We keep meeting repair shops that rebuild worn shafts, dies and tool steel by laser deposition, and they want one machine that does it. So: a six-axis robot arm on its own floor pedestal, with a powder-and-laser deposition head. I expect 1,500 a year. Aim for €15,000 to make, without the control cabinet and the laser optics.

It has to carry 20 kg at 1.65 m, measured to the wrist centre. The last three joints must hold 36, 36 and 17 N m (36.3, 36.3 and 16.7 exactly), because some customers will take our head off and fit their own tools on an ISO 9409-1-40-4-M6 flange. The three big joints should do 150 degrees a second and the wrist joints 300. A second work station stands right behind the arm and must be reachable from either side, so it turns 180 degrees each way. Both rolling joints of the wrist need at least a full turn each way. It should come back to the same point within 0.05 mm.

The shops are dusty and get hosed down: motors, gearing and plug connections to IP67. The pedestal gets 700 mm square of floor and puts the arm's foot 400 to 550 mm up, to suit their work tables. Keep the lot under 500 kg for the usual shop crane. Supply is 400 V three-phase. At the head there is argon at 1 bar and cooling water at 4 bar, and everything arrives in three 28 mm corrugated hoses. The optics are chosen: M30 x 1.5 nose, beam half angle 55 mrad.

**Design reasoning**

**What 20 kg at 1.65 m asks of the joints**

The wrist figure tells me where the load sits: 36.3 / (20 × 9.81) = 0.185 m beyond the wrist centre. I set axis 2 150 mm ahead of axis 1, the lower arm at 700, and the forearm 115 above the elbow axis and 795 long. The reach is 150 + 700 + √(115² + 795²) = 1,653 mm.

With my mass budget, the stretched arm loads axis 2 with (38 × 0.35 + 42 × 0.72 + 12 × 1.1 + 10 × 1.47 + 20 × 1.69) × 9.81 ≈ 1,030 N m. Axis 3 sees (42 × 0.02 + 12 × 0.4 + 10 × 0.76 + 20 × 0.99) × 9.81 ≈ 324 N m. Two-stage cycloidal reducers of 1,225 and 412 N m cover these. The motors give 10 × 145 = 1,450 and 4 × 141 = 564 N m before losses.

A parallel link would put the elbow drive down at the shoulder. That drive is 12.1 kg, so it would save 12.1 × 0.7 × 9.81 = 83 N m of the 1,030. For that I would add a rod and two bearings and restrict how far the elbow folds. The drive stays at the elbow, coaxial with its joint. The lower arm is then one casting, bolted to a reducer output at each end from the right, with nothing on the left to line up.

Axis 1 carries little gravity torque but all the tilting. I estimate 3.3 kN m in service and 7.7 at an emergency stop. The reinforced hollow reducer is rated at 3.92 and 7.84, which leaves 2% at the stop. On an estimate that is too thin for the bearing that carries the whole arm, and a larger reducer would run into the stop pin and the front foot. Weight makes 1.2 of the 7.7 (1,030 N m, and 122 kg × 9.81 × 0.15 m), so the controller lets the drives stop the arm a fifth more gently: 1.2 + 0.8 × 6.5 = 6.4 kN m, which leaves 18%, for a stopping path a quarter longer. The brakes drop once it stands, or after a set time at the latest. If the supply fails they stop it alone, and the 2% remain. Their torque has to be worked out so that the bearing sees 6.4 kN m at most then too, while the brake of motor 2 still holds 1,030 / 145 = 7.1 N m. The reducer's motor stands above it, off the axis, and drives through 28 and 108 teeth, which keeps the centre free for cables. With the reducer's 35 to 1 that makes 135 to 1.

A fixed stop pin would cost about 6° each way against the lug on the base. So the pin hangs in a slot and swings aside, and axis 1 meets its stop at 181.6°.

**Three bought reducers, not six**

The cost aim decides axes 4 to 6. Three more precision reducers would be the easy answer; I cut spur gears instead. Axis 4 has 13 to 110 and 14 to 112 teeth, 67.7 to 1, so its 1.5 N m motor gives 102 N m for the 36.3 needed.

For the wrist I could keep both motors behind the elbow and run nested shafts forward, but those fill the hollow forearm. The two motors weigh 3.2 kg together. At the front of the forearm they add 3.2 × 0.61 × 9.81 = 19 N m to axis 3, which I accept.

Each turns a bevel pair of 11 to 100, then a pinion of 14, an idler of 31 and a wheel of 73. Without the idler, the 72 mm from cross shaft to tilt axis would need a wheel of about 101 teeth, 126 mm across, and the wrist is 120 high. Axis 5 gets 1.2 × 47.4 = 57 N m. Its wheel holds 36.3 plus 16/23 of 16.7, or 47.9 N m. A last bevel pair of 16 to 23 turns the flange. Bending the wrist therefore turns the flange too, and the controller makes up for it.

Cut gears have backlash, so each spur mesh of these axes gets an adjuster: eccentric bushes for the lay shaft of axis 4, a sliding motor 4, and for each idler an eccentric pin on a swinging sector plate. They close a mesh to 0.02 mm. Two meshes leave 0.04 / 45.6 rad, or 3 arcmin, at axis 5.

**Iron where it must be stiff, aluminium where it is carried**

Base, frame, lower arm and forearm are ductile iron; elbow housing, nose and wrist housing are A356. The forearm is the exception among the outer castings, since it is also the shaft of axis 4, with bearing seats, seal tracks and a thread. Its tube is 88 outside and 74 inside. Taken as that tube for the 710 mm from front bearing to load, it bends 196 × 710³ / (3 × 170,000 × 1.47 × 10⁶) = 0.09 mm under 20 kg. In aluminium that would be 0.23.

At 1,500 a year these large hollow shapes are sand castings round cores, with 3 mm of stock on machined faces. The lower arm's windows hold its core and later pass the harness. On axes 2 and 3, the reducer seat and the motor bore are bored from the same side in one holding, because the input gear sits on the motor shaft and must run true to the reducer.

Motor covers are gravity die-cast. The rear elbow cover is moulded ABS, 3 mm thick, its slots leaning 3° so that the mould halves can shut. Flat covers are laser-cut. Spur gears are turned, hobbed, case-hardened and ground in their seats; the honing of their flanks goes outside. The pedestal is a rolled shell, 474 across and 10 thick, welded between plates.

**Thirteen cables through turning joints**

Each motor has a power and a resolver cable, and there is one for the customer. All rise through a guard pipe of 50 bore. A loose loop of 0.8 m in the base takes the twist of axis 1, 225° a metre. Four cables go on to the wrist motors. A straight run would twist too hard over ±400°, so they lie in an eight-turn coil; over 1.8 m that is 222° a metre. A slit rubber bush grips them beyond it, so no twist reaches the plugs.

The process hoses stay outside. Glands lock them to the head, they slide through a guide on the elbow, and a bight on the floor gives slack.

**Powder, beam and water in one nozzle**

Four jets blow powder down a funnel into a ring gap of 1.3 mm between a copper nozzle and a copper tip. The beam way clears 80 mrad about the powder focus, against the optics' 55. Water passes through two drillings in the aluminium manifold, round the nozzle's root. The tip unscrews by hand. The head comes off whole by two M6 screws.

**Putting it together**

The frame goes onto reducer 1 and both onto the base, which is screwed up from below before it is bolted to the pedestal. Then come motor 1, the axis 2 drive and the lower arm. The elbow unit, with its forearm, is built on a bench and screwed on. The harness is drawn in before the wrist, which is also built aside and plugged in through a service loop. The measurement board and its battery hang under a hatch on the base.

**Check against the brief**

- 20 kg at 1.65 m: met by the drives at rest, 1,030 of 1,225 N m on axis 2 and 324 of 412 on axis 3. The castings under load, and axis 1's bearings, which have 18% in hand when the drives stop the arm but only 2% when the brakes do it alone, are to be tested.
- Wrist loads: to be tested. The drives are rated 90, 50 and 17 N m. Against them stand 36.3, 47.9 (axis 5 with axis 6 loaded too) and 16.7, so the last two are thin. I estimate 1,070 MPa on the wrist pinion's flanks before load factors, so tooth life is open as well. Both gear trains have to be worked out with those factors, and their teeth widened if they fall short.
- Speed: to be tested. At 150° a second motor 2 turns 150 × 145 / 6 = 3,625 rpm, while 2.8 kW at 10 N m is reached at 2,670. Axes 1 and 6 also run past that point. Lifting the stretched arm that fast takes 1,030 × 2.62 = 2,700 W of motor 2's 2,800, before losses. The makers' torque curves must cover all three axes, or stronger motors go in.
- Turning: met by the bare arm, 180° each way on axis 1 and 400° on both rolling joints. With the head on, the full turn of the rolling joints is missed: the hoses would wind up, so the controller has closer limits for these joints when the head is on. Is it enough for you that they make it only without our head? How far they and axis 1 can turn with the hoses on is to be tested at jogging speed, and that sets the limits. Your second station needs the 180° each way with the head on too, which isn't shown: the bight pays out 0.7 m, and the wrist's swing takes 0.45 of it. The hose run has to be laid out for that turn, with a longer bight if 0.25 m is too little.
- 0.05 mm repeatability: to be tested, approaching from one side. When the load reverses, 3 arcmin is 0.24 mm at the powder focus, 270 mm from the wrist centre. That misses the 0.05: can your work do with points that are always approached from one side?
- IP67: to be tested. The cable way itself is open and drains, and the plugs of motor 4 lie in it, so they depend on their own seals and must be ordered to IP67.
- Floor and height: met, 600 mm square of the 700 allowed, and 465 mm up, within 400 to 550. The connector box and its sockets overhang the floor plate by about 190 mm, and the hoses' bight lies on the floor beside it.
- Mass: 429 kg by estimate (272 arm, 150 pedestal, 7 head), to be weighed. The stronger stops come on top and must stay within the 71 kg that are left.
- Flange, 400 V supply, hoses and optics thread: met, by four M6 on a 40 mm circle round a 25 mm bore (ISO 9409-1-40-4-M6), 400 V motors, glands for three 28 mm hoses and M30 x 1.5 in the manifold.
- Argon and water: to be pressure-tested.
- Cost: not costed. Cut gears instead of reducers on three axes, cast housings and plain plate work serve it. Parts and work are still to be priced against your €15,000.

One more limit: the rubber stops cushion an overtravel at jogging speed only. At full speed the controller's limits and the brakes must stop the arm. If those fail, it can hit someone beyond its range, so axes 1 to 3 need stops that catch it at full speed with 20 kg on. That need is missed. Their strength and stroke have to be worked out so that the blow stays within the 7.84 kN m of axis 1's bearings, and may cost axes 2 and 3 some travel.

The model below still has the weak stops, and brakes whose torque isn't worked out. No arm should be released for building until both are changed and the sums left open above are done. I need your answers on the full turn and the 0.05 mm by then too.

design.py (build123d, millimetres) builds the pieces and their assembly, and ends with product, the parts list, where each made piece names the folder of its shop programs. Its other words: bodies: what moves as one, the first standing still; joins: how the copies of a body hold; joints: a tree, each at 0 in the pose drawn; couples: gears, screws, belts and cables; cables: drawn only; order: each copy with the way it comes from, and how far; show: about six seconds of the product at work; stands: false if it is held, hung or bolted down; mounted: what a wall, door or bench holds; yearly: how many are made in a year; spec: the ratings, loads, sizes and flows of such a product; drives: what moves each axis; tools: tool points with their payload. Part 1 of 5:

FILE: design.py
"""Six-axis industrial arm, 20 kg at 1.65 m, on a pedestal, with a laser deposition head."""

import math
from bisect import bisect
from collections import namedtuple
from functools import cache
from itertools import accumulate

from build123d import *


# A row of machined holes. at: their mouths; way: out of the metal; kind: drill, tap, fine (a tap of fine pitch), ream, bore, seat (bored, with a lead-in), mouth (the lead-in alone), pocket or face;
# over: cast metal above the mouth; inner: the opening that is there before, or with fine the depth from the mouth of the oil way drilled on; through: no drill point is left.
Cut = namedtuple("Cut", "kind at way d depth over inner through", defaults=(0, 0, False))
Mark = namedtuple("Mark", "start end way")  # a milled notch; the two of an axis line up at its zero
Slot = namedtuple("Slot", "start end way wide depth")
Gear = namedtuple("Gear", "module teeth shift z0 z1 angle", defaults=(20,))
Bevel = namedtuple("Bevel", "module teeth mate shift face")
Bearing = namedtuple("Bearing", "bore d width")
Motor = namedtuple("Motor", "side length flange corner pilot pcd screw shaft reach socket pin cover")
Reducer = namedtuple("Reducer", "d pilot length flange seat case_pcd case_n case_screw out_d out_pcd out_n out_screw bore")
PX, NX, PY, NY, PZ, NZ = (1, 0, 0), (-1, 0, 0), (0, 1, 0), (0, -1, 0), (0, 0, 1), (0, 0, -1)


def polar(r, angle, centre=(0, 0)):
    return centre[0] + r * math.cos(math.radians(angle)), centre[1] + r * math.sin(math.radians(angle))


def circle_of(pcd, count, start=0, centre=(0, 0)):
    return [polar(pcd / 2, start + 360 * k / count, centre) for k in range(count)]


def corners(u, v, centre=(0, 0)):
    return [(centre[0] + a * u, centre[1] + b * v) for a, b in ((1, 1), (-1, 1), (-1, -1), (1, -1))]


def border(u, v, along, across, centre=(0, 0)):
    """Evenly spaced places round a rectangle, with so many gaps a side."""
    return [(centre[0] + u * (2 * i / along - 1), centre[1] + v * (2 * k / across - 1)) for k in range(across + 1) for i in range(along + 1) if i in (0, along) or k in (0, across)]


def on_x(x, points):
    return [(x, y, z) for y, z in points]


def on_y(y, points):
    return [(x, y, z) for x, z in points]


def on_z(z, points):
    return [(x, y, z) for x, y in points]


def spacing(a, b, play=None):
    """The centre distance at which two spur gears have so much backlash."""
    angle = working = math.radians(a.angle)
    involute = math.tan(angle) - angle + (2 * math.tan(angle) * (a.shift + b.shift) - 2 * BACKLASH + (play or MESH_PLAY) / a.module) / (a.teeth + b.teeth)
    for _ in range(4):
        working -= (math.tan(working) - working - involute) / math.tan(working) ** 2
    return round(a.module * (a.teeth + b.teeth) / 2 * math.cos(angle) / math.cos(working), 3)


def pin_hole(motor, z):
    """The cross hole through a motor's shaft, or through the shank in it."""
    return Cut("drill", [(motor.shaft / 2, 0, z)], PX, motor.pin, motor.shaft, through=True)


def shaft_taps(motor):
    """The tapped centre hole of a keyed shaft."""
    return [] if motor.socket else [Cut("tap", on_z(motor.reach, MIDDLE), PZ, *CENTRE_THREADS[motor.shaft])]


def dowel_slot(at, locator, way, depth):
    """It points at the round fit that locates the piece, so its dowel only clocks it."""
    run = (Vector(locator) - Vector(at)).normalized() * DOWEL_FLOAT
    return Slot(tuple(Vector(at) - run), tuple(Vector(at) + run), way, 6, depth)


def tip_d(gear):
    return gear.module * (gear.teeth + 2 + 2 * gear.shift)


# ---- Axes. Each link has its own coordinates: x forward, y to the robot's left, z up, with all axes at zero.
SHOULDER = (150, 445)  # axis 2: ahead of axis 1, above the foot
LOWER_ARM, ELBOW_RISE, FOREARM, FLANGE_OUT = 700, 115, 795, 85
BASE_HEADING = -98
POSE = (-30, -25, 53, -65, -51, 53)
RANGES = ((-180, 180), (-95, 155), (-180, 75), (-400, 400), (-120, 120), (-400, 400))
PAYLOAD = 20

# ---- Shop sizes
STOCK = 3  # on cast faces that are machined
SPOT = 2  # the seat of a plug's seal lies so far under the cast skin
DRAFT = 2
LEAD_IN = 0.5
EDGE_BREAK = 0.3  # on the other cut edges that a hand meets
PRESS = 0.03  # gears on their shafts
SMALL_PRESS, WHEEL_4_PRESS = 0.018, 0.09  # on small seats; wheel 4 goes on hot
SHRUNK, SNUG = 0.012, 0.004  # keyed hubs go warm onto the motors' shafts; pinned shanks are pushed by hand into their ground sockets
K5, N7 = 0.008, 0.012  # shafts in their bearings, bearings in their seats
FRONT_SHRINK, REAR_SHRINK = 0.05, 0.035  # the forearm's bearings go into warm housings, and are still tight at 65 C
KEY, KEY_RISE, KEYWAY_DEPTH = 6, 2.5, 2.8  # DIN 6885, 6 x 6
CENTRE_THREADS = {22: (8, 19), 19: (6, 16)}  # DIN 332 DS, size and depth by the shaft: a screw clamps each keyed gear against its shaft's end
SLIP = 0.04  # spigots in their seats
DOWEL_FLOAT = 0.5  # each way, of a dowel along its slot
PILOT_PLAY = 0.02  # motors and reducers in their seats: an input gear stands 0.02 off its reducer's axis at most
GROOVE_W, GROOVE_DEPTH = 2.6, 1.6  # for O-rings of 2: squeezed 20%, filled 75%
RAMP_DROP, RAMP = 4, 5  # DIN 3760: a shaft enters its lip seal by a cone, so much thinner and so long
BACKLASH = 0.04  # modules a gear
TOOTH_GRADE = 5  # ISO 1328: after hardening, the seats are ground from the pitch circle and the flanks are honed, so that a wheel runs out 0.015 at most
MESH_PLAY = 0.02  # to which the adjusters of axes 4 to 6 close a spur mesh, as drawn; the runout of both gears takes 0.013 of it at the tight spot
BEVEL_PLAY = 0.01  # of a lapped pair, as shimmed
MARK_W, MARK_DEPTH = 4, 2
PITCH = {3: 0.5, 4: 0.7, 5: 0.8, 6: 1, 8: 1.25, 10: 1.5, 12: 1.75, 16: 2}
FINE_PITCH = {10: 1, 16: 1.5, 24: 1.5, 30: 1.5, 36: 1.5, 38: 1, 60: 2, 75: 1.5}
CLEAR = {3: 3.4, 4: 4.5, 5: 5.5, 6: 6.6, 8: 9, 10: 11, 12: 13.5, 16: 17.5}
SCREW_HEADS = {"ISO4762": {3: (5.5, 3, 2.5), 4: (7, 4, 3), 5: (8.5, 5, 4), 6: (10, 6, 5), 8: (13, 8, 6), 10: (16, 10, 8), 12: (18, 12, 10), 16: (24, 16, 14)},
               "ISO7380": {3: (5.7, 1.65, 2), 4: (7.6, 2.2, 2.5), 5: (9.5, 2.75, 3), 6: (10.5, 3.3, 4), 8: (14, 4.4, 5)}}
PLUG, BIG_PLUG = 10, 24  # oil plugs, DIN 908; the drains that must lie flush have DIN 906
PLUG_SEAL, BIG_PLUG_SEAL, SCREW_SEAL = Bearing(10.7, 16, 1.5), Bearing(24.7, 32, 2), Bearing(3.6, 7.5, 1)  # bonded seals
TOOLING_HOLE = 8  # the castings are screwed to the fixture through these
MIDDLE = [(0, 0)]

# ---- Bought drives
BIG_MOTOR = Motor(side=130, length=145, flange=14, corner=37, pilot=110, pcd=145, screw=8, shaft=22, reach=50, socket=0, pin=0, cover=46)
ELBOW_MOTOR = Motor(side=100, length=125, flange=12, corner=29, pilot=95, pcd=115, screw=8, shaft=19, reach=45, socket=0, pin=0, cover=46)
ROLL_MOTOR = Motor(side=80, length=135, flange=10, corner=23, pilot=70, pcd=90, screw=5, shaft=16, reach=35, socket=8, pin=3, cover=0)
WRIST_MOTOR = Motor(side=56, length=112, flange=7, corner=17, pilot=40, pcd=63, screw=4, shaft=12, reach=17, socket=6, pin=2, cover=0)
PINION_WASHER, PINION_WEB = Bearing(8.4, 23, 4), 3  # DIN 6340; the web in pinion 1 lies between it and the shaft
GLAND, GLANDS = 16, [(-13, 17), (13, 17)]  # in the side of a motor cover
SPIGOT = 5  # length of the motors' pilots
PIN_BACK = 6  # a spring pin goes through shaft and pinion shank, so far from the shaft's end
REDUCER_1 = Reducer(d=250, pilot=199, length=73, flange=30, seat=52, case_pcd=230, case_n=14, case_screw=10, out_d=170, out_pcd=130, out_n=9, out_screw=12, bore=82)
REDUCER_2 = Reducer(d=221, pilot=186, length=78, flange=28, seat=50, case_pcd=204, case_n=16, case_screw=10, out_d=160, out_pcd=124, out_n=12, out_screw=12, bore=38)
REDUCER_3 = Reducer(d=159, pilot=130, length=65, flange=22, seat=40, case_pcd=145, case_n=16, case_screw=6, out_d=110, out_pcd=84, out_n=9, out_screw=10, bore=32)
REDUCER_RATIOS = (35, 145, 141)
INPUT_COLLAR = (90, 30, 36)
INPUT_BACK = 10  # the other input gears end so far inside the output face, which leaves room for their screws' heads
CASE_PILOT = 14  # how far a reducer's case enters its seat
OUT_PILOT = 4  # and its output
FRONT_BEARING, REAR_BEARING = Bearing(80, 110, 16), Bearing(50, 72, 12)
FRONT_SEAL, REAR_SEAL, PIPE_SEAL = Bearing(85, 100, 9), Bearing(45, 62, 8), Bearing(60, 80, 8)
LAY_BEARING, CROSS_BEARING, TAIL_BEARING = Bearing(12, 28, 8), Bearing(10, 22, 6), Bearing(12, 28, 8)
PINION_BEARING, IDLER_BEARING, BEVEL_BEARING = Bearing(12, 18, 12), Bearing(20, 26, 12), Bearing(20, 26, 12)
NEEDLE, NEEDLES = 2, {12: 17, 20: 26}  # diameter; how many, by the bore
IDLER_SHIM, CROWN_SHIM, BEVEL_SHIM, THRUST_WASHER = Bearing(20, 28, 1), Bearing(17, 24, 0.5), Bearing(20, 28, 0.5), Bearing(20, 35, 1)  # the last three are picked to set the bevel meshes
TILT_BEARING, FLANGE_BEARING = Bearing(45, 58, 7), Bearing(30, 55, 10)
TILT_SHIM = Bearing(45, 49, 0.5)  # picked 0.01 to 0.02 thicker than the gauged gap, to preload both tilt bearings
TILT_SEAL, FLANGE_SEAL = Bearing(45, 52, 4), Bearing(50, 58, 4)

# ---- Gears
PINION_1, CENTRE_GEAR = Gear(1.5, 28, 0, 228, 249), Gear(1.5, 108, 0, 229, 247)
PINION_4, LAY_WHEEL = Gear(0.8, 13, 0.4, 87, 99), Gear(0.8, 110, -0.4, 88, 98)
LAY_PINION, WHEEL_4 = Gear(1.25, 14, 0.4, 113, 134), Gear(1.25, 112, -0.4, 115, 133)
CROSS_PINION, IDLER, WRIST_WHEEL = Gear(1.25, 14, 0.3, 57, 73, 25), Gear(1.25, 31, 0, 57.4, 73, 25), Gear(1.25, 73, -0.1, 57, 73, 25)
MOTOR_BEVEL, CROWN_BEVEL = Bevel(0.75, 11, 100, 0.4, 10), Bevel(0.75, 100, 11, -0.4, 10)
SIDE_BEVEL, FLANGE_BEVEL = Bevel(2, 16, 23, 0.2, 9), Bevel(2, 23, 16, -0.2, 9)
CROWN_BORE, PINION_MOUNT, FLAT_DEPTH = 11, 40, 0.75
SIDE_SEAT, FLANGE_SEAT = (15, 15, 26), (20, 12.3, 30)  # bore, from and to; each is a press fit with two flats that have no play
BEVEL_HUBS = {  # radius, distance from the apex; from the back of the teeth round to their front
    MOTOR_BEVEL: [(4, PINION_MOUNT), ((WRIST_MOTOR.socket - SNUG) / 2, PINION_MOUNT), ((WRIST_MOTOR.socket - SNUG) / 2, 55), (0, 55), (0, 27)],
    CROWN_BEVEL: [(37, 9), (13, 9), (13, 4.15), (CROWN_BORE / 2, 4.15), (CROWN_BORE / 2, -30), (6.8, -30), (9.5, -27), (9.5, 1), (14.5, 1), (17, 4.2)],
    SIDE_BEVEL: [(15.3, SIDE_SEAT[2]), (SIDE_SEAT[0] / 2, SIDE_SEAT[2]), (SIDE_SEAT[0] / 2, SIDE_SEAT[1]), (9, SIDE_SEAT[1])],
    FLANGE_BEVEL: [(21, 22), (16, 22), (16, FLANGE_SEAT[2]), (FLANGE_SEAT[0] / 2, FLANGE_SEAT[2]), (FLANGE_SEAT[0] / 2, FLANGE_SEAT[1])],
}

# ---- Harness
LANE = 9.5  # its cables lie in lanes this far apart
LANES = {1: ((2, -1), (1, -1)), 2: ((2, 1), (2, 0)), 3: ((1, 1), (1, 0)), 4: ((0, 1), (-1, 1)), 5: ((0, -1), (0, 0)), 6: ((-1, 0), (-1, -1))}  # power, resolver
POWER_D, SIGNAL_D, CUSTOMER_LANE = (9, 9, 8, 7, 7, 7), 6, (0.5, -2)
BUNDLE = {CUSTOMER_LANE: SIGNAL_D, **{lane: d for lanes, power in zip(LANES.values(), POWER_D) for lane, d in zip(lanes, (power, SIGNAL_D))}}
WRIST_LANES = {(a, b): math.degrees(math.atan2(-b - 0.5, a + 0.5)) for a, b in LANES[5] + LANES[6]}  # the angle of each about axis 4


def in_pipe(a, b):
    return b * LANE, (a - 0.5) * LANE


# ---- Pedestal, from the floor
PLATE_SIDE, PLATE_T, PLATE_CORNER, PLATE_HOLE = 600, 20, 10, 300
PLATE_CHAMFER = 0.5  # round the free edges of the plasma-cut plates
PEDESTAL_D, PEDESTAL_WALL, SHELL_H = 474, 10, 400
ADAPTER_T, ADAPTER_D, ADAPTER_EAR, TOP_HOLE = 25, 436, 42, 200
FOOT_LEVEL = PLATE_T + SHELL_H + PLATE_T + ADAPTER_T
ANCHORS, ANCHOR = corners(278, 260) + corners(278, 88) + corners(160, 260), 12
ANCHOR_HOLES = Cut("drill", on_z(PLATE_T, ANCHORS), PZ, 14, PLATE_T, through=True)

# ---- Base
FEET = [(186, 0), (-200, 215), (-200, -215)]
FOOT_R, TOE_R, FOOT_T, PAD_D = 40.5, 29, 35, 52
SOLE_Z, SOLE_TOP, SOLE_R = 8, 31, 185
BARREL = [(0, 20), (160, 20), (157, 75, 60), (147, 128, 60), (145, 191), (128, 191), (126, 136, 5), (100, 136, 3), (99, 144), (0, 144)]
BARREL_ROOM = [(0, 2), (110, 2), (110, 25), (147, 25, 8), (145, 74, 50), (137, 116, 10), (84, 116, 4), (82, 109), (27, 109), (27, 150), (0, 150)]
DECK_Z, DECK_UNDER, RIM_Z = 140, 112, 188
BOX_REAR, BOX_HALF, BOX_TOP, BOX_WALL = -461, 112, 135, 10
HATCH_AT, HATCH, HATCH_OPENING, HATCH_Z = (-330, 0), (190, 160), (150, 120), 138
PANEL_Z, PANEL, PANEL_OPENING = 70, (196, 112), (160, 78)
SHEET_T, BOTTOM_COVER_D, BOTTOM_Z, WEEP_HOLE = 3, 260, SOLE_Z + STOCK, 8  # what runs down the guard pipe leaves by the weep hole
BULKHEAD_X, BULKHEAD_HOLE = -215, 64  # it shuts the connector box off from the barrel
DRAIN_1_ANGLE, DRAIN_1_R, DRAIN_1_Z = 60, 42, 126
SCUPPER_ANGLES, SCUPPER_D, SCUPPER_Z = (110, 250), 10, 140.5  # they drain the floor of the cup round reducer 1, 11 below its lip seal
GASKET_SHEET, GASKET_T = 1.5, 1.2  # free and squeezed
STOP_R, STOP_LUG = 166, (50, 24, 168)
EARTH_AT = (-385, 48, 26)
SLEEVE_D, SLEEVE_DEPTH = 22, 6
BASE_CUTS = {
    "pads": Cut("face", on_z(0, FEET), NZ, PAD_D + 6, 0, STOCK),
    "sole": Cut("face", on_z(BOTTOM_Z, MIDDLE), NZ, BOTTOM_COVER_D + 4, 0, STOCK, 214),
    "deck underside": Cut("face", on_z(DECK_UNDER, MIDDLE), NZ, 172, 0, STOCK, 50),
    "sleeves": Cut("seat", on_z(0, FEET[1:]), NZ, SLEEVE_D, SLEEVE_DEPTH + 1),
    "foot bolts": Cut("drill", on_z(0, FEET), NZ, CLEAR[16], FOOT_T + STOCK, through=True),
    "bottom cover": Cut("tap", on_z(BOTTOM_Z, circle_of(242, 6)), NZ, 5, 7.5),
    "guard pipe": Cut("tap", on_z(DECK_UNDER, circle_of(78, 3)), NZ, 5, 10),
    "rim": Cut("face", on_z(RIM_Z, MIDDLE), PZ, 296, 0, STOCK, 250),
    "foot bosses": Cut("face", on_z(FOOT_T, FEET), PZ, 44, 0, STOCK),
    "reducer": Cut("seat", on_z(DECK_Z + OUT_PILOT, MIDDLE), PZ, REDUCER_1.out_d, OUT_PILOT, 0, 50),
    "pipe bore": Cut("seat", on_z(DECK_Z, MIDDLE), PZ, PIPE_SEAL.bore, DECK_Z - DECK_UNDER + 1, 0, 52),
    "carrier screws": Cut("drill", on_z(DECK_Z, circle_of(REDUCER_1.out_pcd, REDUCER_1.out_n)), PZ, CLEAR[12], DECK_Z - DECK_UNDER, through=True),
    "sump": Cut("drill", on_z(DECK_Z, [polar(DRAIN_1_R, DRAIN_1_ANGLE)]), PZ, 12, DECK_Z - DRAIN_1_Z + 2),
    "drain 1": Cut("fine", on_z(DRAIN_1_Z, [polar(146.5, DRAIN_1_ANGLE)]), (*polar(1, DRAIN_1_ANGLE), 0), PLUG, 10, 2, 102),
    **{f"scupper {k}": Cut("drill", on_z(SCUPPER_Z, [polar(146.5, angle)]), (*polar(1, angle), 0), SCUPPER_D, 30, 2) for k, angle in enumerate(SCUPPER_ANGLES, 1)},
    "hatch": Cut("tap", on_z(HATCH_Z, border(85, 70, 4, 3, HATCH_AT)), PZ, 5, 7.5),
    "earth": Cut("tap", [EARTH_AT], PZ, 5, 10),
    "panel": Cut("tap", on_x(BOX_REAR, border(88, 46, 4, 2, (0, PANEL_Z))), NX, 5, 10),
    "tooling": Cut("drill", on_z(SOLE_TOP, circle_of(342, 4, 45)[::3] + [(-165, 200), (-165, -200)]), PZ, TOOLING_HOLE, SOLE_TOP - SOLE_Z, 3, through=True),
}
ADAPTER_CUTS = {
    "tooling": Cut("drill", on_z(ADAPTER_T, circle_of(260, 4, 45)), PZ, TOOLING_HOLE, ADAPTER_T, through=True),
    "sleeves": Cut("seat", on_z(ADAPTER_T, FEET[1:]), PZ, SLEEVE_D, SLEEVE_DEPTH),
    "foot bolts": Cut("tap", on_z(ADAPTER_T, FEET), PZ, 16, ADAPTER_T, through=True),
}
SOCKETS = POWER_SOCKET, SIGNAL_SOCKET, CUSTOMER_INLET = ((0, 12), 44), ((-52, 12), 24), ((52, 12), 24)  # place on the connector plate, barrel
BUTTONS, BUTTON_HOLE, BUTTON_SEAL = [(-60 + 24 * k, -28) for k in range(6)], 12.2, Bearing(12, 14, 0.5)
BUTTON_GUARD, BUTTON_GUARD_AT, BUTTON_GUARD_T, BUTTON_WELL = (146, 38), (0, -35), 6, 16  # the buttons lie 3.7 down in its wells, where only a fingertip reaches
BOARD, BOARD_T, BOARD_AT, BOARD_HOLES, STANDOFF = (96, 100), 1.6, (-20, 0), corners(43, 45), 10
BATTERY, BATTERY_AT, BATTERY_HOLES = (36, 64, 36), (52, 0), [(0, 40), (0, -40)]
PIPE_FOOT, PIPE_TOP, PIPE_BORE = DECK_UNDER - 6, 268, 50
PIPE_LINER = Bearing(46, 60, 8)  # its head; one in each mouth keeps the cables off the steel
BUSH_R, BUSH_SLIT, BUSH_LIP = 22, 0.5, 3
BUSH_ANGLES = {lane: 360 * (k + 0.5) / len(BUNDLE) - 180 for k, lane in enumerate(sorted(BUNDLE, key=lambda lane: math.atan2(-lane[1], lane[0] - 0.5)))}
PIPE_HOLES = Cut("drill", BASE_CUTS["guard pipe"].at, PZ, CLEAR[5], DECK_UNDER - PIPE_FOOT, through=True)

# ---- Frame
FRAME_UNDER, MOTOR_1_Z = DECK_Z + REDUCER_1.seat, 290
MOTOR_1_AT = (-spacing(PINION_1, CENTRE_GEAR, 2 * BACKLASH * PINION_1.module), 0)
SHAFT_1_END = MOTOR_1_Z - BIG_MOTOR.reach
TURNTABLE = [(0, FRAME_UNDER - STOCK), (140, FRAME_UNDER - STOCK), (140, 264, 16), (48, 270, 5), (44, 279, 3), (0, 279)]
TURNTABLE_ROOM = [(0, 180), (96, 180), (96, 216, 4), (88, 224, 4), (88, 252, 4), (33, 252), (33, 290), (0, 290)]
OUT_2_Y, MOTOR_2_Y = -80, 26
SEAT_2_Y = OUT_2_Y + REDUCER_2.seat
DRUM = [(0, -72), (132, -72, 5), (139, 0), (138, 12, 9), (121, 13, 3), (119, 22, 5), (0, 22)]  # radius, y
DRUM_ROOM = [(0, -80), (115, -80), (115, SEAT_2_Y - STOCK), (90, SEAT_2_Y - STOCK), (90, -10), (82, 0, 4), (52, 0), (52, 40), (0, 40)]
COLUMN = [(196, 50, 128, -50, 16, 4, 0), (235, 48, 174, -58, 17, 4, 0), (275, 46, 212, -62, 18, 4, 0), (325, 42, 248, -64, 11, 4.5, 0), (385, 40, 268, -64, 9, 4.5, 0), (420, 40, 272, -64, 9, 4.5, 0)]
MOTOR_1_SEAT = [(208, -132, -60, -40, 40, 3, 0), (245, -160, -42, -60, 60, 5, 0), (272, -170, -36, -67, 67, 9, 0), (MOTOR_1_Z + STOCK, -170, -36, -67, 67, 9, 0)]
SADDLE = (70, 140, 148, -30, 20)  # on the drum: from and to (degrees), radius, from and to in y
DRUM_LUGS = [polar(130, a, SHOULDER) for a in (-8, 78, 132)]
ARM_PARTING = -108  # the lower arm's middle, where its dampers sit
# The dampers cushion an overtravel at jogging speed, with 8 of rubber above their screws; at speed the controller's limits and the brakes stop the arm
DAMPER, DAMPER_FLOOR, DAMPER_Z, DAMPER_X, DAMPER_SLEEVE = (42, 34, 16), 5, 228, 101, Bearing(6.2, 8, 4.5)
FRONT_STOP, REAR_STOP = (Pos(SHOULDER[0], 0, SHOULDER[1]) * Rot(0, angle, 0) * Pos(side * (DAMPER_X + DAMPER[2]), ARM_PARTING, DAMPER_Z) * Rot(0, -90 * side, 0)
                         for angle, side in ((RANGES[1][1] + 1, 1), (RANGES[1][0] - 7, -1)))  # the middle of each damper's face as it meets its stop
HORN_Y, HORN_TIP, HORN_LEAN, HORN_BACK = (-20, -128), (126, FRAME_UNDER + 1), 180 - RANGES[1][1], 74
STOP_HORNS = [[(HORN_BACK, HORN_TIP[1]), HORN_TIP, polar(50, 90 + HORN_LEAN, HORN_TIP), (HORN_BACK, 238)],
              corners(31, 22, (-48, 270))]  # the stops of axis 2: the rear one is behind the whole of its damper's face, the front one only with its plate
STOP_PLATE_W, STOP_PLATE_T, STOP_PLATE_ENDS, STOP_PLATE_SCREWS = 40, 15, (-52, DAMPER[0] / 2), [(-40, 10), (-40, -10)]  # flat bar on the front horn, 120 MPa at the peak torque
STOP_PLATE_AT, STOP_PLATE_MITRE = FRONT_STOP * Pos(0, 0, -STOP_PLATE_T), HORN_LEAN - 1  # its lower end is cut level, to pass over the base's lug
STOP_SEAT_W, STOP_SEAT_DEPTH = 20, STOP_PLATE_W + 0.5  # its seat is the wall of a milled slot
STOP_SEAT = [tuple((STOP_PLATE_AT * Pos(along, HORN_Y[1] - ARM_PARTING, STOP_SEAT_W / 2)).position) for along in (STOP_PLATE_ENDS[0], 0)]
REAR_STOP_FACE, REAR_STOP_DEPTH = [tuple((REAR_STOP * Pos(along, HORN_Y[1] - ARM_PARTING, STOP_SEAT_W / 2)).position) for along in (30, -32)], 54  # and so is the rear horn's face
STOP_PLATE_GRIP = 7
STOP_PLATE_CUTS = {"heads": Cut("pocket", on_z(STOP_PLATE_T, STOP_PLATE_SCREWS), PZ, 14, STOP_PLATE_T - STOP_PLATE_GRIP),
                   "screws": Cut("drill", on_z(STOP_PLATE_GRIP, STOP_PLATE_SCREWS), PZ, CLEAR[8], STOP_PLATE_GRIP, through=True)}
DRAIN_2_ANGLE, DRAIN_2_R, DRAIN_2_LEAN = 258, 117, 27
DRAIN_2_AT = polar(DRAIN_2_R, DRAIN_2_ANGLE, SHOULDER)
DRAIN_2_WAY = Rot(0, -DRAIN_2_ANGLE, 0) * Rot(0, 0, DRAIN_2_LEAN) * Pos(*NX)
COLUMN_POCKET = ((110, 295), 80, 44, 14)  # on the far side, behind the column's solid front
COLUMN_HOLE = Cut("drill", [(203, -33, 265)], tuple(Vector(1, 0, -1).normalized()), 25, 32, 8)  # it ends blind, clear of the pocket
GUARD_X, GUARD_Y, GUARD_Z, GUARD_T = (46, 80), (22, 86), (274, 356), 4  # the cable guard
STOP_PIVOT_Z, STOP_PIN_D, STOP_PIN, STOP_PIVOT_HOLE = 216, 20, (-62, 13), 10.2
STOP_BOSS_R, STOP_FLAT, STOP_SLOT, STOP_SWING = 32, (30, 34), (20.6, 44, 41), 24  # the pin swings in its slot and stops axis 1 at 181.6 degrees
STOP_PIN_HOLE = Cut("drill", [(STOP_PIN_D / 2, 0, 0)], PX, STOP_PIVOT_HOLE, STOP_PIN_D, through=True)
FRAME_CUTS = {
    "underside": Cut("face", on_z(FRAME_UNDER, MIDDLE), NZ, 290, 0, STOCK, 186),
    "stop boss": Cut("face", on_z(FRAME_UNDER, [(STOP_R, 0)]), NZ, 76, 0, STOCK),
    "reducer 1": Cut("seat", on_z(FRAME_UNDER, MIDDLE), NZ, REDUCER_1.pilot, CASE_PILOT + 2, 0, 190),
    "pipe seal": Cut("seat", on_z(252, MIDDLE), NZ, PIPE_SEAL.d, PIPE_SEAL.width + 1, 0, 64),
    "case 1 screws": Cut("tap", on_z(FRAME_UNDER, circle_of(REDUCER_1.case_pcd, REDUCER_1.case_n)), NZ, 10, 20),
    "tooling z": Cut("drill", on_z(FRAME_UNDER, [circle_of(REDUCER_1.case_pcd, REDUCER_1.case_n)[k] for k in (3, 4, 11, 12)]), NZ, 8.5, 76, STOCK, through=True),
    "tie": Cut("tap", [(31.5, -60, 271)], PZ, 6, 10),  # for the harness
    "motor 1 face": Cut("face", on_z(MOTOR_1_Z, [MOTOR_1_AT]), PZ, 186, 0, STOCK, 100),
    "motor 1": Cut("seat", on_z(MOTOR_1_Z, [MOTOR_1_AT]), PZ, BIG_MOTOR.pilot, SPIGOT + 1, 0, 102),
    "motor 1 screws": Cut("tap", on_z(MOTOR_1_Z, circle_of(BIG_MOTOR.pcd, 4, 45, MOTOR_1_AT)), PZ, 8, 13),
    "guard screws": Cut("tap", on_z(GUARD_Z[0], [(68, 36), (68, 72)]), PZ, 5, 10),
    "reducer 2 face": Cut("pocket", on_y(SEAT_2_Y - STOCK, [SHOULDER]), NY, 226, STOCK, 0, 178),
    "reducer 2": Cut("seat", on_y(SEAT_2_Y, [SHOULDER]), NY, REDUCER_2.pilot, CASE_PILOT + 2, 0, 178),
    "case 2 screws": Cut("tap", on_y(SEAT_2_Y, circle_of(REDUCER_2.case_pcd, REDUCER_2.case_n, 90, SHOULDER)), NY, 10, 20),
    "motor 2 face": Cut("face", on_y(MOTOR_2_Y, [SHOULDER]), PY, 190, 0, STOCK, 100),
    "motor 2": Cut("bore", on_y(0, [SHOULDER]), NY, BIG_MOTOR.pilot, MOTOR_2_Y + STOCK + 1, 0, 102),  # through from the reducer's side, in one holding with its seat
    "motor 2 mouth": Cut("mouth", on_y(MOTOR_2_Y, [SHOULDER]), PY, BIG_MOTOR.pilot, SPIGOT + 1),
    "motor 2 screws": Cut("tap", on_y(MOTOR_2_Y, circle_of(BIG_MOTOR.pcd, 4, 45, SHOULDER)), PY, 8, 13),
    "oil 2 seat": Cut("pocket", on_y(22, [polar(80, 90, SHOULDER)]), PY, 20, SPOT),
    "oil 2": Cut("fine", on_y(22 - SPOT, [polar(80, 90, SHOULDER)]), PY, PLUG, 12, inner=26),
    "drain 2 seat": Cut("pocket", on_y(MOTOR_2_Y + STOCK, [DRAIN_2_AT]), PY, 44, STOCK),
    "drain 2": Cut("fine", on_y(MOTOR_2_Y, [DRAIN_2_AT]), PY, BIG_PLUG, 15),
    "drain 2 way": Cut("drill", on_y(-4, [polar(84, DRAIN_2_ANGLE, SHOULDER)]), tuple(DRAIN_2_WAY.position), 8, 30, 2),  # from the oil room
    "oil 1 seats": Cut("pocket", on_y(141, [(0, 216), (0, 240)]), PY, 20, 1 + SPOT),
    "oil 1": Cut("fine", on_y(140 - SPOT, [(0, 216), (0, 240)]), PY, PLUG, 12, inner=52),
    "stop pivot hole": Cut("drill", on_x(STOP_R + STOP_FLAT[0], [(0, STOP_PIVOT_Z)]), PX, STOP_PIVOT_HOLE, STOP_FLAT[0] - STOP_SLOT[0] / 2, through=True),
    "stop pivot": Cut("tap", on_x(STOP_R - STOP_SLOT[0] / 2, [(0, STOP_PIVOT_Z)]), PX, 10, 18),
    "lug holes": Cut("drill", on_y(24, DRUM_LUGS), PY, 8.5, 97, through=True),
    "stop plate": Cut("tap", [tuple((STOP_PLATE_AT * Pos(*at)).position) for at in STOP_PLATE_SCREWS], tuple(STOP_PLATE_AT.z_axis.direction), 8, 15),
}

# ---- Lower arm: rows are z, x from and to, y from and to, fullness
HUB_2_R, HUB_3_R = 122, 90
ARM = [(-HUB_2_R, -122, 122, -146, -78, 6), (40, -120, 120, -147, -78, 6), (150, -108, 108, -149, -78, 5), (215, -100, 100, -150, -68, 5), (300, -90, 90, -150, -68, 4.5),
       (410, -79, 79, -148, -68, 4.5), (520, -73, 73, -146, -68, 4.5), (600, -76, 76, -143, -69, 5), (LOWER_ARM + HUB_3_R, -90, 90, -140, -70, 6)]
ARM_ROOM = [(135, -92, 92, -138, -88, 4), (215, -90, 90, -141, -78, 4.5), (300, -82, 82, -142, -76, 4.5), (410, -71, 71, -140, -76, 4.5), (520, -65, 65, -138, -76, 4.5), (615, -64, 64, -134, -78, 4.5)]
OUT_3_Y, HUB_FLOOR_Y = -72, -106
HUBS = [((0, 0), OUT_2_Y, REDUCER_2, 90), ((0, LOWER_ARM), OUT_3_Y, REDUCER_3, 64)]  # centre, output face, reducer, radius of the dish
WINDOWS = [((0, 342), 46, 68), ((0, 490), 46, 68), ((-48, 162), 52, 46), ((-14, 582), 52, 46)]  # centre, wide, high; the third holds the core and the last passes the harness
ARM_INLET = ((0, 224), 46, 88)  # the harness enters on the right
ARM_BOSS = ((36, 180), 62, 48, -68)
ARM_STEP, ARM_SEAM = (160, -70.5), (2.5, 5)  # the sunk face round the upper hub: radius, y; the bead on the front: high, half wide
ARM_CUTS = {
    **{f"hub {k} face": Cut("face", on_y(y + OUT_PILOT, [c]), PY, r.out_d + 26, 0, STOCK) for k, (c, y, r, _) in enumerate(HUBS, 2)},
    **{f"hub {k}": Cut("seat", on_y(y + OUT_PILOT, [c]), PY, r.out_d, OUT_PILOT) for k, (c, y, r, _) in enumerate(HUBS, 2)},
    **{f"hub {k} screws": Cut("drill", on_y(y, circle_of(r.out_pcd, r.out_n, 0, c)), PY, CLEAR[r.out_screw], y - HUB_FLOOR_Y + STOCK, through=True) for k, (c, y, r, _) in enumerate(HUBS, 2)},
    **{f"hub {k} floor": Cut("pocket", on_y(HUB_FLOOR_Y - STOCK, [c]), NY, r.out_pcd + 2 * r.out_screw, STOCK) for k, (c, y, r, _) in enumerate(HUBS, 2)},
    "tooling": Cut("drill", on_y(-151, [w[0] for w in WINDOWS]), NY, TOOLING_HOLE, 20, through=True),
    "front damper": Cut("tap", [(DAMPER_X, ARM_PARTING, DAMPER_Z)], PX, 6, 16, through=True),
    "rear damper": Cut("tap", [(-DAMPER_X, ARM_PARTING, DAMPER_Z)], NX, 6, 16, through=True),
    "outer tie": Cut("tap", [(31.5, -150, 150)], NY, 6, 13, through=True),  # for the harness
    "inner tie": Cut("tap", [(11, -134, 470)], PY, 6, 14, through=True),
}

# ---- Elbow housing: outlines are y, z, corner radius
ROLL_AT = (0, ELBOW_RISE)
LAY_ANGLE, MOTOR_4_ANGLE = 40, -50
LAY_AT = polar(spacing(LAY_PINION, WHEEL_4), LAY_ANGLE, ROLL_AT)
MOTOR_4_AT = polar(spacing(PINION_4, LAY_WHEEL), MOTOR_4_ANGLE, LAY_AT)
LAY_BUSH, LAY_BUSH_FLOOR, LAY_ECCENTRIC = Bearing(23, 34, 15), 3, 0.25
LAY_SEAT = polar(LAY_ECCENTRIC, LAY_ANGLE - 90, LAY_AT)
LAY_BUSH_CUTS = {"bearing": Cut("seat", [(LAY_ECCENTRIC, 0, 0)], PZ, LAY_BEARING.d, LAY_BEARING.width + 0.1, 0, LAY_BUSH.bore),
                 "screw": Cut("drill", on_z(LAY_BUSH_FLOOR - LAY_BUSH.width, MIDDLE), PZ, CLEAR[5], LAY_BUSH_FLOOR, through=True),
                 "spanner": Cut("drill", on_z(LAY_BUSH_FLOOR - LAY_BUSH.width, circle_of(17, 2, 90)), PZ, 3, LAY_BUSH_FLOOR, through=True),
                 "mark": Cut("drill", [(-15.3, 0, 0)], PZ, 1.5, 0.5)}
MOTOR_4_FLOAT, MOTOR_4_RING = 0.3, ROLL_MOTOR.pilot + 1  # motor 4 slides so far each way, on a face O-ring, to set its mesh; its screws then clamp it
OIL_3_Y, CASE_3_TURN = -13, 180 / REDUCER_3.case_n  # the oil ways pass between the case's screws
WALL_X, WALL_T, RIGHT_Y, MOTOR_3_Y, MOTOR_4_X = 56, 10, -64, 47, 46
SEAT_3_Y = OUT_3_Y + REDUCER_3.seat
PINION_4_HOLE = pin_hole(ROLL_MOTOR, MOTOR_4_X + ROLL_MOTOR.reach - PIN_BACK)
CHANNEL_Y = -24  # between here and the lower arm the harness swings round the drum
NOTCH_HALF, HORN_END = 65, 204
WALL = [(CHANNEL_Y, -106, 12), (158, -106, 12), (HORN_END, -79, 4), (HORN_END, -NOTCH_HALF, 1), (158, -NOTCH_HALF, 4), (158, NOTCH_HALF, 4), (HORN_END, NOTCH_HALF, 1), (HORN_END, 79, 4), (160, 92, 12),
        (158, 106, 4), (167, 112, 5), (166, 128, 5), (155, 134, 4), (148, 196, 14), (RIGHT_Y, 196, 14), (RIGHT_Y, -60), (CHANNEL_Y, -60)]
GUSSET, GUSSET_TIP = (40, 7), 8  # one on each side of motor 3: its foot, and x at its tip
WALL_BOSS, STAR_BOSS, WALL_BOSS_H = (101, 34), (74, -46), 10
CHAMBER = [(*ROLL_AT, 74), (*MOTOR_4_AT, 15), (*LAY_AT, 48)]  # circles that the gear chamber goes round
CHAMBER_FLOOR, CHAMBER_X, NOSE_X, GEARBOX_RIM, BULGE_X = 68, 86, 136, 15, 90
ELBOW_DRUM = [(0, RIGHT_Y), (93, RIGHT_Y, 3), (95, -8, 14), (72, 12, 10), (71, MOTOR_3_Y + STOCK), (0, MOTOR_3_Y + STOCK)]
MOTOR_3_FACE = (ELBOW_MOTOR.side + 3, ELBOW_MOTOR.side + 3, 11)  # milled under the whole flange
ELBOW_ROOM = [(0, -70), (84, -70), (84, SEAT_3_Y - STOCK), (62, SEAT_3_Y - STOCK), (62, -3, 4), (44, 4, 4), (44, 60), (0, 60)]
LEFT_PAD, RIGHT_PAD = (130, (108, 124), 40, 112), (-90, (112, 128), 42, 108)  # y, centre in x and z, long, high
STOP_3_FACES, STOP_3_ALONG, STOP_3_Y = (93, 97), (125, 93), -128  # the lower arm meets a damper face on at each end of axis 3: how far the seats lie off its middle line, and along it
STOP_3_SEATS = [Rot(0, -end, 0) * Pos(side * off, ARM_PARTING, -along) * Rot(0, -90 * side, 0) for end, side, off, along in zip(RANGES[2], (-1, 1), STOP_3_FACES, STOP_3_ALONG)]
STOP_3_HORN = [(STOP_3_FACES[0], 150), *[(x, (STOP_3_FACES[1] - x * polar(1, RANGES[2][1])[0]) / polar(1, RANGES[2][1])[1]) for x in (STOP_3_FACES[0], 134)], (134, 100), (112, 150)]
BACKINGS = [((-130, ELBOW_RISE), 200, CHAMBER_X), ((-250, ELBOW_RISE), 400, BULGE_X + 8), ((-45, 35), 64, CHAMBER_X)]  # metal between the chamber and the step on the right, and reducer 3: centre, diameter, front
NOSE_SCREWS = [polar(81.5, a, ROLL_AT) for a in (112, 158, 204, 250, 296)] + [polar(55.5, a, LAY_AT) for a in (-10, 45, 100)]
NOSE_DOWELS = [polar(81.5, 181, ROLL_AT), polar(55.5, 18, LAY_AT)]
ELBOW_CUTS = {
    "rear bearing": Cut("seat", on_x(CHAMBER_X, [ROLL_AT]), PX, REAR_BEARING.d - REAR_SHRINK, REAR_BEARING.width, 0, 48),
    "rear seal": Cut("seat", on_x(CHAMBER_X - REAR_BEARING.width, [ROLL_AT]), PX, REAR_SEAL.d, REAR_SEAL.width + 3, 0, 48),
    "lay bush": Cut("seat", on_x(CHAMBER_X, [LAY_SEAT]), PX, LAY_BUSH.d, LAY_BUSH.width),
    "lay bush screw": Cut("tap", on_x(CHAMBER_X - LAY_BUSH.width, [LAY_SEAT]), PX, 5, 8.5),
    "nose screws": Cut("tap", on_x(NOSE_X, NOSE_SCREWS), PX, 6, 15),
    "nose dowels": Cut("ream", on_x(NOSE_X, NOSE_DOWELS), PX, 6, 10),
    "motor 4 face": Cut("face", on_x(MOTOR_4_X, [MOTOR_4_AT]), NX, 116, 0, STOCK),
    "motor 4 O-ring": Cut("pocket", on_x(MOTOR_4_X, [MOTOR_4_AT]), NX, MOTOR_4_RING + 4.5, GROOVE_DEPTH),
    "motor 4": Cut("seat", on_x(MOTOR_4_X + GROOVE_DEPTH, [MOTOR_4_AT]), NX, ROLL_MOTOR.pilot + 2 * MOTOR_4_FLOAT, SPIGOT + 1 - GROOVE_DEPTH),
    "pinion 4": Cut("drill", on_x(MOTOR_4_X + SPIGOT + 1, [MOTOR_4_AT]), NX, 20, CHAMBER_X - MOTOR_4_X - SPIGOT - 1, through=True),
    "motor 4 screws": Cut("tap", on_x(MOTOR_4_X, circle_of(ROLL_MOTOR.pcd, 4, 45, MOTOR_4_AT)), NX, 5, 12),
    "cover screws": Cut("tap", on_x(WALL_X, [(138, 186), (150, -97), (50, -99), (159, 120)]), NX, 5, WALL_T, through=True),
    "top cover screws": Cut("tap", on_x(WALL_X, [(-38, 188), (45, 188)]), NX, 5, 11),
    "reducer 3 face": Cut("pocket", on_y(SEAT_3_Y - STOCK, MIDDLE), NY, 164, STOCK, 0, 122),
    "reducer 3": Cut("seat", on_y(SEAT_3_Y, MIDDLE), NY, REDUCER_3.pilot, CASE_PILOT + 2, 0, 122),
    "case 3 screws": Cut("tap", on_y(SEAT_3_Y, circle_of(REDUCER_3.case_pcd, REDUCER_3.case_n, CASE_3_TURN)), NY, 6, 14),
    "motor 3": Cut("bore", on_y(1, MIDDLE), NY, ELBOW_MOTOR.pilot, MOTOR_3_Y + STOCK, 0, 86),  # through from the reducer's side, in one holding with its seat
    "motor 3 mouth": Cut("mouth", on_y(MOTOR_3_Y, MIDDLE), PY, ELBOW_MOTOR.pilot, SPIGOT + 1),
    "motor 3 screws": Cut("tap", on_y(MOTOR_3_Y, circle_of(ELBOW_MOTOR.pcd, 4, 45)), PY, 8, 15),
    "equipment": Cut("tap", on_y(LEFT_PAD[0], [(108, 80), (108, 168)]), PY, 8, 12),
    **{f"damper {k}": Cut("tap", [tuple(seat.position)], tuple(seat.z_axis.direction), 6, 10) for k, seat in enumerate(STOP_3_SEATS, 1)},
    "tie": Cut("tap", [(-92, 2, -19)], NX, 6, 10),  # for the harness
    "gland": Cut("fine", [(WALL_X + WALL_T, 24, -78)], PX, GLAND, WALL_T, through=True),
    "oil 3": Cut("fine", [(-89, OIL_3_Y, 0)], NX, PLUG, 11, 0, 30),
    "oil 3 seat": Cut("pocket", [(-95, OIL_3_Y, 0)], NX, 18, 6),
    "drain 3": Cut("fine", [(0, OIL_3_Y, -91)], NZ, PLUG, 10, 4, 32),
    "drain 4": Cut("fine", [(126, 0, 27)], NZ, PLUG, 10, 2, 16),
    "hose bracket": Cut("tap", on_y(RIGHT_PAD[0], [(112, 170), (124, 170)]), NY, 6, 12),
}
NOSE_FLANGE, NOSE_TIP, FRONT_BEARING_X = 22, 290, 254
NOSE_CONE = [(0, NOSE_X + 10), (75, NOSE_X + 10), (73, 180, 80), (65, 240, 80), (62, NOSE_TIP, 5), (0, NOSE_TIP)]
NOSE_ROOM = [(0, 120), (58, 120), (58, 225), (56, FRONT_BEARING_X - 4), (46, FRONT_BEARING_X + 6), (46, 310), (0, 310)]
NOSE_BORES = [(FRONT_BEARING.d - FRONT_SHRINK, FRONT_BEARING_X - 6, FRONT_BEARING_X + FRONT_BEARING.width), (FRONT_SEAL.d, FRONT_BEARING_X + FRONT_BEARING.width, 284)]
AIR_BOSS, MARK_BOSS = ((52, 68), 15, 272), ((-47, 165), 10, 286)  # centre, radius, front end
# The first boss is for an air line that this robot is built without: its hole is blind and plugged
SOCKET_AT, SOCKET_BOX, SOCKET_RIB = (240, 10, 44), (40, 40, 34), (36, 24, 262)
LAMP_AT = (NOSE_X + 11, LAY_AT[0], 227)
NOSE_SLOT = dowel_slot(*on_x(NOSE_X, NOSE_DOWELS[::-1]), NX, 10)
NOSE_CUTS = {
    "lay bush": Cut("seat", on_x(NOSE_X, [LAY_SEAT]), NX, LAY_BUSH.d, LAY_BUSH.width),
    "lay bush screw": Cut("tap", on_x(NOSE_X + LAY_BUSH.width, [LAY_SEAT]), NX, 5, 8.5),
    "screws": Cut("drill", on_x(NOSE_X, NOSE_SCREWS), NX, CLEAR[6], NOSE_FLANGE, through=True),
    "dowel": Cut("ream", on_x(NOSE_X, NOSE_DOWELS[:1]), NX, 6, 10),
    "oil 4 seat": Cut("pocket", on_x(NOSE_X + NOSE_FLANGE, [MOTOR_4_AT]), PX, 22, SPOT),
    "oil 4": Cut("fine", on_x(NOSE_X + NOSE_FLANGE - SPOT, [MOTOR_4_AT]), PX, PLUG, NOSE_FLANGE - SPOT, through=True),
    "air": Cut("fine", on_x(AIR_BOSS[2], [AIR_BOSS[0]]), PX, PLUG, 12),
    "mark": Cut("tap", on_x(MARK_BOSS[2], [MARK_BOSS[0]]), PX, 6, 12),
    "socket": Cut("tap", [(SOCKET_AT[0] + k, *SOCKET_AT[1:]) for k in (-14, 14)], NZ, 4, 8),
    "lamp": Cut("fine", [LAMP_AT], PZ, PLUG, 10, 3),
}

# ---- Forearm: diameter, from and to along x
JOINT_X = -150  # the wrist's rear face, from the wrist centre
FOREARM_END, TUBE_D, ROOT_R = FOREARM + JOINT_X, 88, 57
NUT_4 = Bearing(60, 80, 14)  # KMK12
PRELOAD_SPRING, PRELOAD_SHEET, PRELOAD_FREE = Bearing(53, 65, 2), 1.6, 2.6  # as fitted; it holds the bearings at 1.8 kN as the housing grows with heat

PRELOAD_X, PRELOAD_RING, PRELOAD_STOP = CHAMBER_X + PRELOAD_SPRING.width, 3, 0.08  # the ring is ground until its collar, the spring's stop, stands so far off the bearing
NUT_4_THREAD = (NUT_4.bore, 99, WHEEL_4.z0)
JOURNALS = [(REAR_SEAL.bore - RAMP_DROP, 58, 58), (REAR_SEAL.bore, 58 + RAMP, 73), (REAR_BEARING.bore - K5, 73, PRELOAD_X + PRELOAD_RING), (56, PRELOAD_X + PRELOAD_RING, 99), NUT_4_THREAD, (56.8, WHEEL_4.z0, 119),
            (65 + WHEEL_4_PRESS, 119, 137), (78, 137, FRONT_BEARING_X - 8), (FRONT_BEARING.bore + K5, FRONT_BEARING_X - 8, 270), (FRONT_SEAL.bore, 270, 294)]
FOREARM_BLANK = [(0, 55), (28, 55), (31, 86), (36, 112), (42, 132), (43, 262), (46, 268), (46, 290), (ROOT_R, 291), (ROOT_R, 300, 2), (47, 310, 14), (TUBE_D / 2, 340, 60), (TUBE_D / 2, 538), (0, 538)]
PARTITION_X, PARTITION_HOLE = 420, 52  # a cast partition with a rubber bush grips the cables and shuts off the wrist motors' room
FOREARM_ROOM = [(0, 30), (16, 30), (16, 100, 20), (31, 160, 40), (31, 280, 40), (37, 320, 40), (37, PARTITION_X, 3), (PARTITION_HOLE / 2, PARTITION_X), (PARTITION_HOLE / 2, PARTITION_X + BOX_WALL), (37, PARTITION_X + BOX_WALL, 3), (37, 568), (0, 568)]
WRIST_BUSH_R, WRIST_BUSH_TURN = 18, 270
FLARE = [(498, -41, 41, -41, 41, 2, 0), (523, -54, 54, -44, 44, 2.4, 0), (552, -75, 75, -45, 45, 4, 0), (606, -78, 78, -48, 48, 5, 0), (626, -80, 80, -60, 60, 10, 0), (FOREARM_END + STOCK, -80, 80, -60, 60, 10, 0)]
FLARE_ROOM = [(508, -33, 33, -28, 28, 2, 0), (530, -48, 48, -31, 31, 3, 0), (556, -70, 70, -33, 33, 6, 0), (606, -71, 71, -33, 33, 9, 0), (FOREARM_END + 8, -71, 71, -33, 33, 9, 0)]
WRIST_SCREWS, WRIST_DOWELS = [(y, z) for z in (47, -47) for y in (-26, 0, 26)], [(52, 44), (-52, -44)]
FOREARM_CUTS = {
    "wrist screws": Cut("tap", on_x(FOREARM_END, WRIST_SCREWS), PX, 8, 12),
    "wrist dowels": Cut("ream", on_x(FOREARM_END, WRIST_DOWELS), PX, 6, 9),
    "weep hole": Cut("drill", [(PARTITION_X - 8, 0, -TUBE_D / 2)], NZ, WEEP_HOLE, 9, through=True),  # underneath, behind the partition
}

# ---- Wrist, from its centre. Both cheeks are alike: their sizes are given with z outward along axis 5.
WRIST_SECTION = (160, 120, 12)
CHEEK_R, FORK_HALF, WRIST_FLANGE_T, COVER_Z, COVER_X, GEAR_FLOOR = 58, 38.5, 15, 74, -128, 55
WEB = [(JOINT_X + WRIST_FLANGE_T, 70), (JOINT_X + WRIST_FLANGE_T, 37, 3), (-72, 37, 8), (-48, 0, 10)]  # half of the fork's root
CROSS_AT, MOTOR_OFFSET = (-72, 0), 40
WRIST_MOTOR_X = CROSS_AT[0] - PINION_MOUNT - WRIST_MOTOR.reach
MOTOR_POCKET, WEB_POCKET = (141, 62, 7), (23, 58, 9, 60)
IDLER_ANGLE = math.degrees(math.acos((CROSS_AT[0] ** 2 + spacing(CROSS_PINION, IDLER) ** 2 - spacing(IDLER, WRIST_WHEEL) ** 2) / (-2 * CROSS_AT[0] * spacing(CROSS_PINION, IDLER))))
IDLER_AT = polar(spacing(CROSS_PINION, IDLER), IDLER_ANGLE, CROSS_AT)
ECCENTRIC = 0.5
SECTOR_Z, SECTOR_T, SECTOR_R, SECTOR_ANGLE, SECTOR_TRACK, TRACK_ANGLE = 51, 6, 48, 45, 12, 33
SECTOR_SCREWS = [polar(43.5, a, CROSS_AT) for a in range(105, 306, 25) if a != 180]  # none over the bevel pinion
WRIST_COVER_T, WRIST_COVER_R = 5, 56
WRIST_GASKET_SHEET, WRIST_GASKET_T = 1, 0.8  # free and squeezed
WRIST_COVER_SCREWS = [polar(51.5, a) for a in (-60, 0, 60)] + [(x, y) for x in (-36, -114) for y in (48, -48)]
WRIST_PLUG = Cut("fine", [(-94, 0, WRIST_COVER_T)], PZ, PLUG, WRIST_COVER_T, through=True)
WRIST_COVER_HOLES = Cut("drill", on_z(WRIST_COVER_T, WRIST_COVER_SCREWS), PZ, CLEAR[4], WRIST_COVER_T, through=True)
STUD_AT, STUD_D, STUD_FOOT, STUD_TOP = (IDLER_AT[0] + ECCENTRIC, IDLER_AT[1]), 12, 13, 65.7
PIN_FLOOR, PIN_TOP, BEARING_SLEEVE_D = 70, 73.7, 23
IDLER_HUB = (58.1, 72.1)  # sunk between its shim and the pin's collar
SECTOR_CUTS = {
    "bearing": Cut("ream", on_z(SECTOR_T, [CROSS_AT]), PZ, BEARING_SLEEVE_D, SECTOR_T, through=True),
    "stud": Cut("ream", on_z(SECTOR_T, [STUD_AT]), PZ, STUD_FOOT, SECTOR_T, through=True),
    "spanner": Cut("drill", on_z(SECTOR_T, [polar(28, a, CROSS_AT) for a in (180, 280)]), PZ, 5, SECTOR_T, through=True),
    "screws": Cut("drill", on_z(SECTOR_T, SECTOR_SCREWS), PZ, 5, SECTOR_T, through=True),  # wide, for a swing of 0.3 each way at the idler
}
STUD_THREAD = Cut("tap", on_z(STUD_TOP, MIDDLE), PZ, 6, 16, through=True)
ECCENTRIC_CUTS = {
    "stud": Cut("ream", [(ECCENTRIC, 0, SECTOR_Z + SECTOR_T)], NZ, STUD_D, 9),
    "screw": Cut("drill", [(ECCENTRIC, 0, PIN_FLOOR)], PZ, CLEAR[6], 4, through=True),
    "spanner": Cut("drill", on_z(PIN_TOP, circle_of(16, 2, 90)), PZ, 2, 2),
}
TILT_BEARING_Z, CROSS_BEARING_Z, BEVEL_BEARINGS_Z, CROWN_FLOOR = 48, 4, (27.5, 48.5), 42
CROWN_BACK = MOTOR_OFFSET + BEVEL_HUBS[CROWN_BEVEL][2][1]
CHEEK_CUTS = {
    "wheel room": Cut("pocket", on_z(COVER_Z, MIDDLE), PZ, 95, COVER_Z - GEAR_FLOOR),
    "sector room": Cut("pocket", on_z(COVER_Z, [CROSS_AT]), PZ, 2 * SECTOR_R, COVER_Z - GEAR_FLOOR),
    "idler room": Cut("pocket", on_z(COVER_Z, [IDLER_AT]), PZ, 44, COVER_Z - GEAR_FLOOR),
    "crown room": Cut("pocket", on_z(GEAR_FLOOR, [CROSS_AT]), PZ, 77.5, GEAR_FLOOR - CROWN_FLOOR),
    "web room": Cut("pocket", on_z(CROWN_FLOOR, [CROSS_AT]), PZ, 33, CROWN_FLOOR - MOTOR_OFFSET),
    "hub room": Cut("pocket", on_z(MOTOR_OFFSET, [CROSS_AT]), PZ, 24, MOTOR_OFFSET - CROSS_BEARING_Z - CROSS_BEARING.width - 1),
    "cross bearing": Cut("seat", on_z(CROSS_BEARING_Z + CROSS_BEARING.width + 1, [CROSS_AT]), PZ, CROSS_BEARING.d - N7, CROSS_BEARING.width + 1.3),  # the crown shim sets how deep the bearing goes
    "tilt bearing": Cut("seat", on_z(TILT_BEARING_Z + TILT_BEARING.width, MIDDLE), PZ, TILT_BEARING.d - N7, TILT_BEARING.width),
    "tilt seal": Cut("seat", on_z(TILT_BEARING_Z, MIDDLE), PZ, TILT_SEAL.d, 7),
    "journal": Cut("pocket", on_z(41, MIDDLE), PZ, TILT_SEAL.bore + 2, 4),
    "sector screws": Cut("tap", on_z(SECTOR_Z, SECTOR_SCREWS), PZ, 4, 7.5, GEAR_FLOOR - SECTOR_Z),
    "cover screws": Cut("tap", on_z(COVER_Z, WRIST_COVER_SCREWS), PZ, 4, 8),
}
WRIST_MOTORS = [(MOTOR_OFFSET, 0), (-MOTOR_OFFSET, 0)]
WRIST_CUTS = {
    "motors": Cut("seat", on_x(WRIST_MOTOR_X, WRIST_MOTORS), NX, WRIST_MOTOR.pilot, SPIGOT + 0.5),
    "pinions": Cut("pocket", on_x(WRIST_MOTOR_X + SPIGOT + 0.5, WRIST_MOTORS), NX, 16, 27),
    "motor screws": Cut("tap", on_x(WRIST_MOTOR_X, [p for c in WRIST_MOTORS for p in circle_of(WRIST_MOTOR.pcd, 4, 45, c)]), NX, 4, 7),
    "wrist screws": Cut("drill", on_x(JOINT_X, WRIST_SCREWS), NX, CLEAR[8], WRIST_FLANGE_T, through=True),
    "wrist dowel": Cut("ream", on_x(JOINT_X, WRIST_DOWELS[:1]), NX, 6, 9),
}
WRIST_SLOT = dowel_slot(*on_x(JOINT_X, WRIST_DOWELS[::-1]), NX, 9)
TILT_D, TILT_BACK, TILT_FRONT, TILT_ROUND = 72, -30, 65, 20
TILT_BULGE, TILT_FLAT, TILT_CONE = 88, 37, (12, 28)  # round the bevel gears, between the cheeks
HUB_SEAT, HUB_SPIGOT, WHEEL_5_FLOOR, TRUNNION_END = 33, 36, 66, SIDE_SEAT[2] + THRUST_WASHER.width
# The trunnion is centred by its pilot and screwed against the tilt body's flat with 130 N m, or 25 kN; its shoulder lifts at 260 N m.
# Like wheel 5, it goes in with its bearing on, while the housing is 30 C warmer, so the outer ring slides and the balls bear no press force
TRUNNION_THREAD, TRUNNION_PILOT, TRUNNION_SHOULDER = (38, TRUNNION_END + 0.05, 31.8), (39, 34, TILT_FLAT), 43.5
TRUNNION_HEAD, TRUNNION_KEY = (56, GEAR_FLOOR + TILT_SHIM.width, 60.8), 50  # the bevel shaft has 0.25 of end play; the bevels' thrust holds it on its inner washer
TILT_THREAD = (TRUNNION_THREAD[0], TRUNNION_END - 1, TRUNNION_PILOT[1] - 0.5)
TRUNNION_OIL_HOLE = Cut("drill", [(0, TILT_BEARING.bore / 2, 46.5)], PY, 2.5, 11, through=True)  # from the cheek's oil to the needles
TAIL_X, FLANGE_BEARING_X = -16, 49  # the tail bearing's front and the flange bearing's back
TILT_BORES = [(TAIL_BEARING.d, TAIL_X - TAIL_BEARING.width - 1, TAIL_X), (34, TAIL_X, 8), (49, 13, FLANGE_BEARING_X), (FLANGE_BEARING.d, FLANGE_BEARING_X, TILT_FRONT)]
CAP_SPIGOT, CAP_X, CAP_T = FLANGE_BEARING_X + FLANGE_BEARING.width, TILT_FRONT + 0.5, 8  # the cap stands clear of the body, so its screws clamp the bearing's split ring
CAP_RING_X, NUT_6 = CAP_SPIGOT + 3, Bearing(30, 45, 9)  # KMK6
WHEEL_5_PCD = 27
DRIVE_PIN_D, DRIVE_PIN_LENGTH = 4, 8  # spring pins ISO 8752, tight in wheel and hub; they give where the quench has moved a wheel's holes
TILT_PLUG_X = 35  # the output bevels and the flange bearing run in 40 ml of gear oil of their own; the upper plug vents while the lower one drains
WHEEL_5_SCREWS, WHEEL_5_PINS, CAP_SCREWS = circle_of(WHEEL_5_PCD, 6)[1:], circle_of(WHEEL_5_PCD, 2, 90), circle_of(65, 8, 22.5)
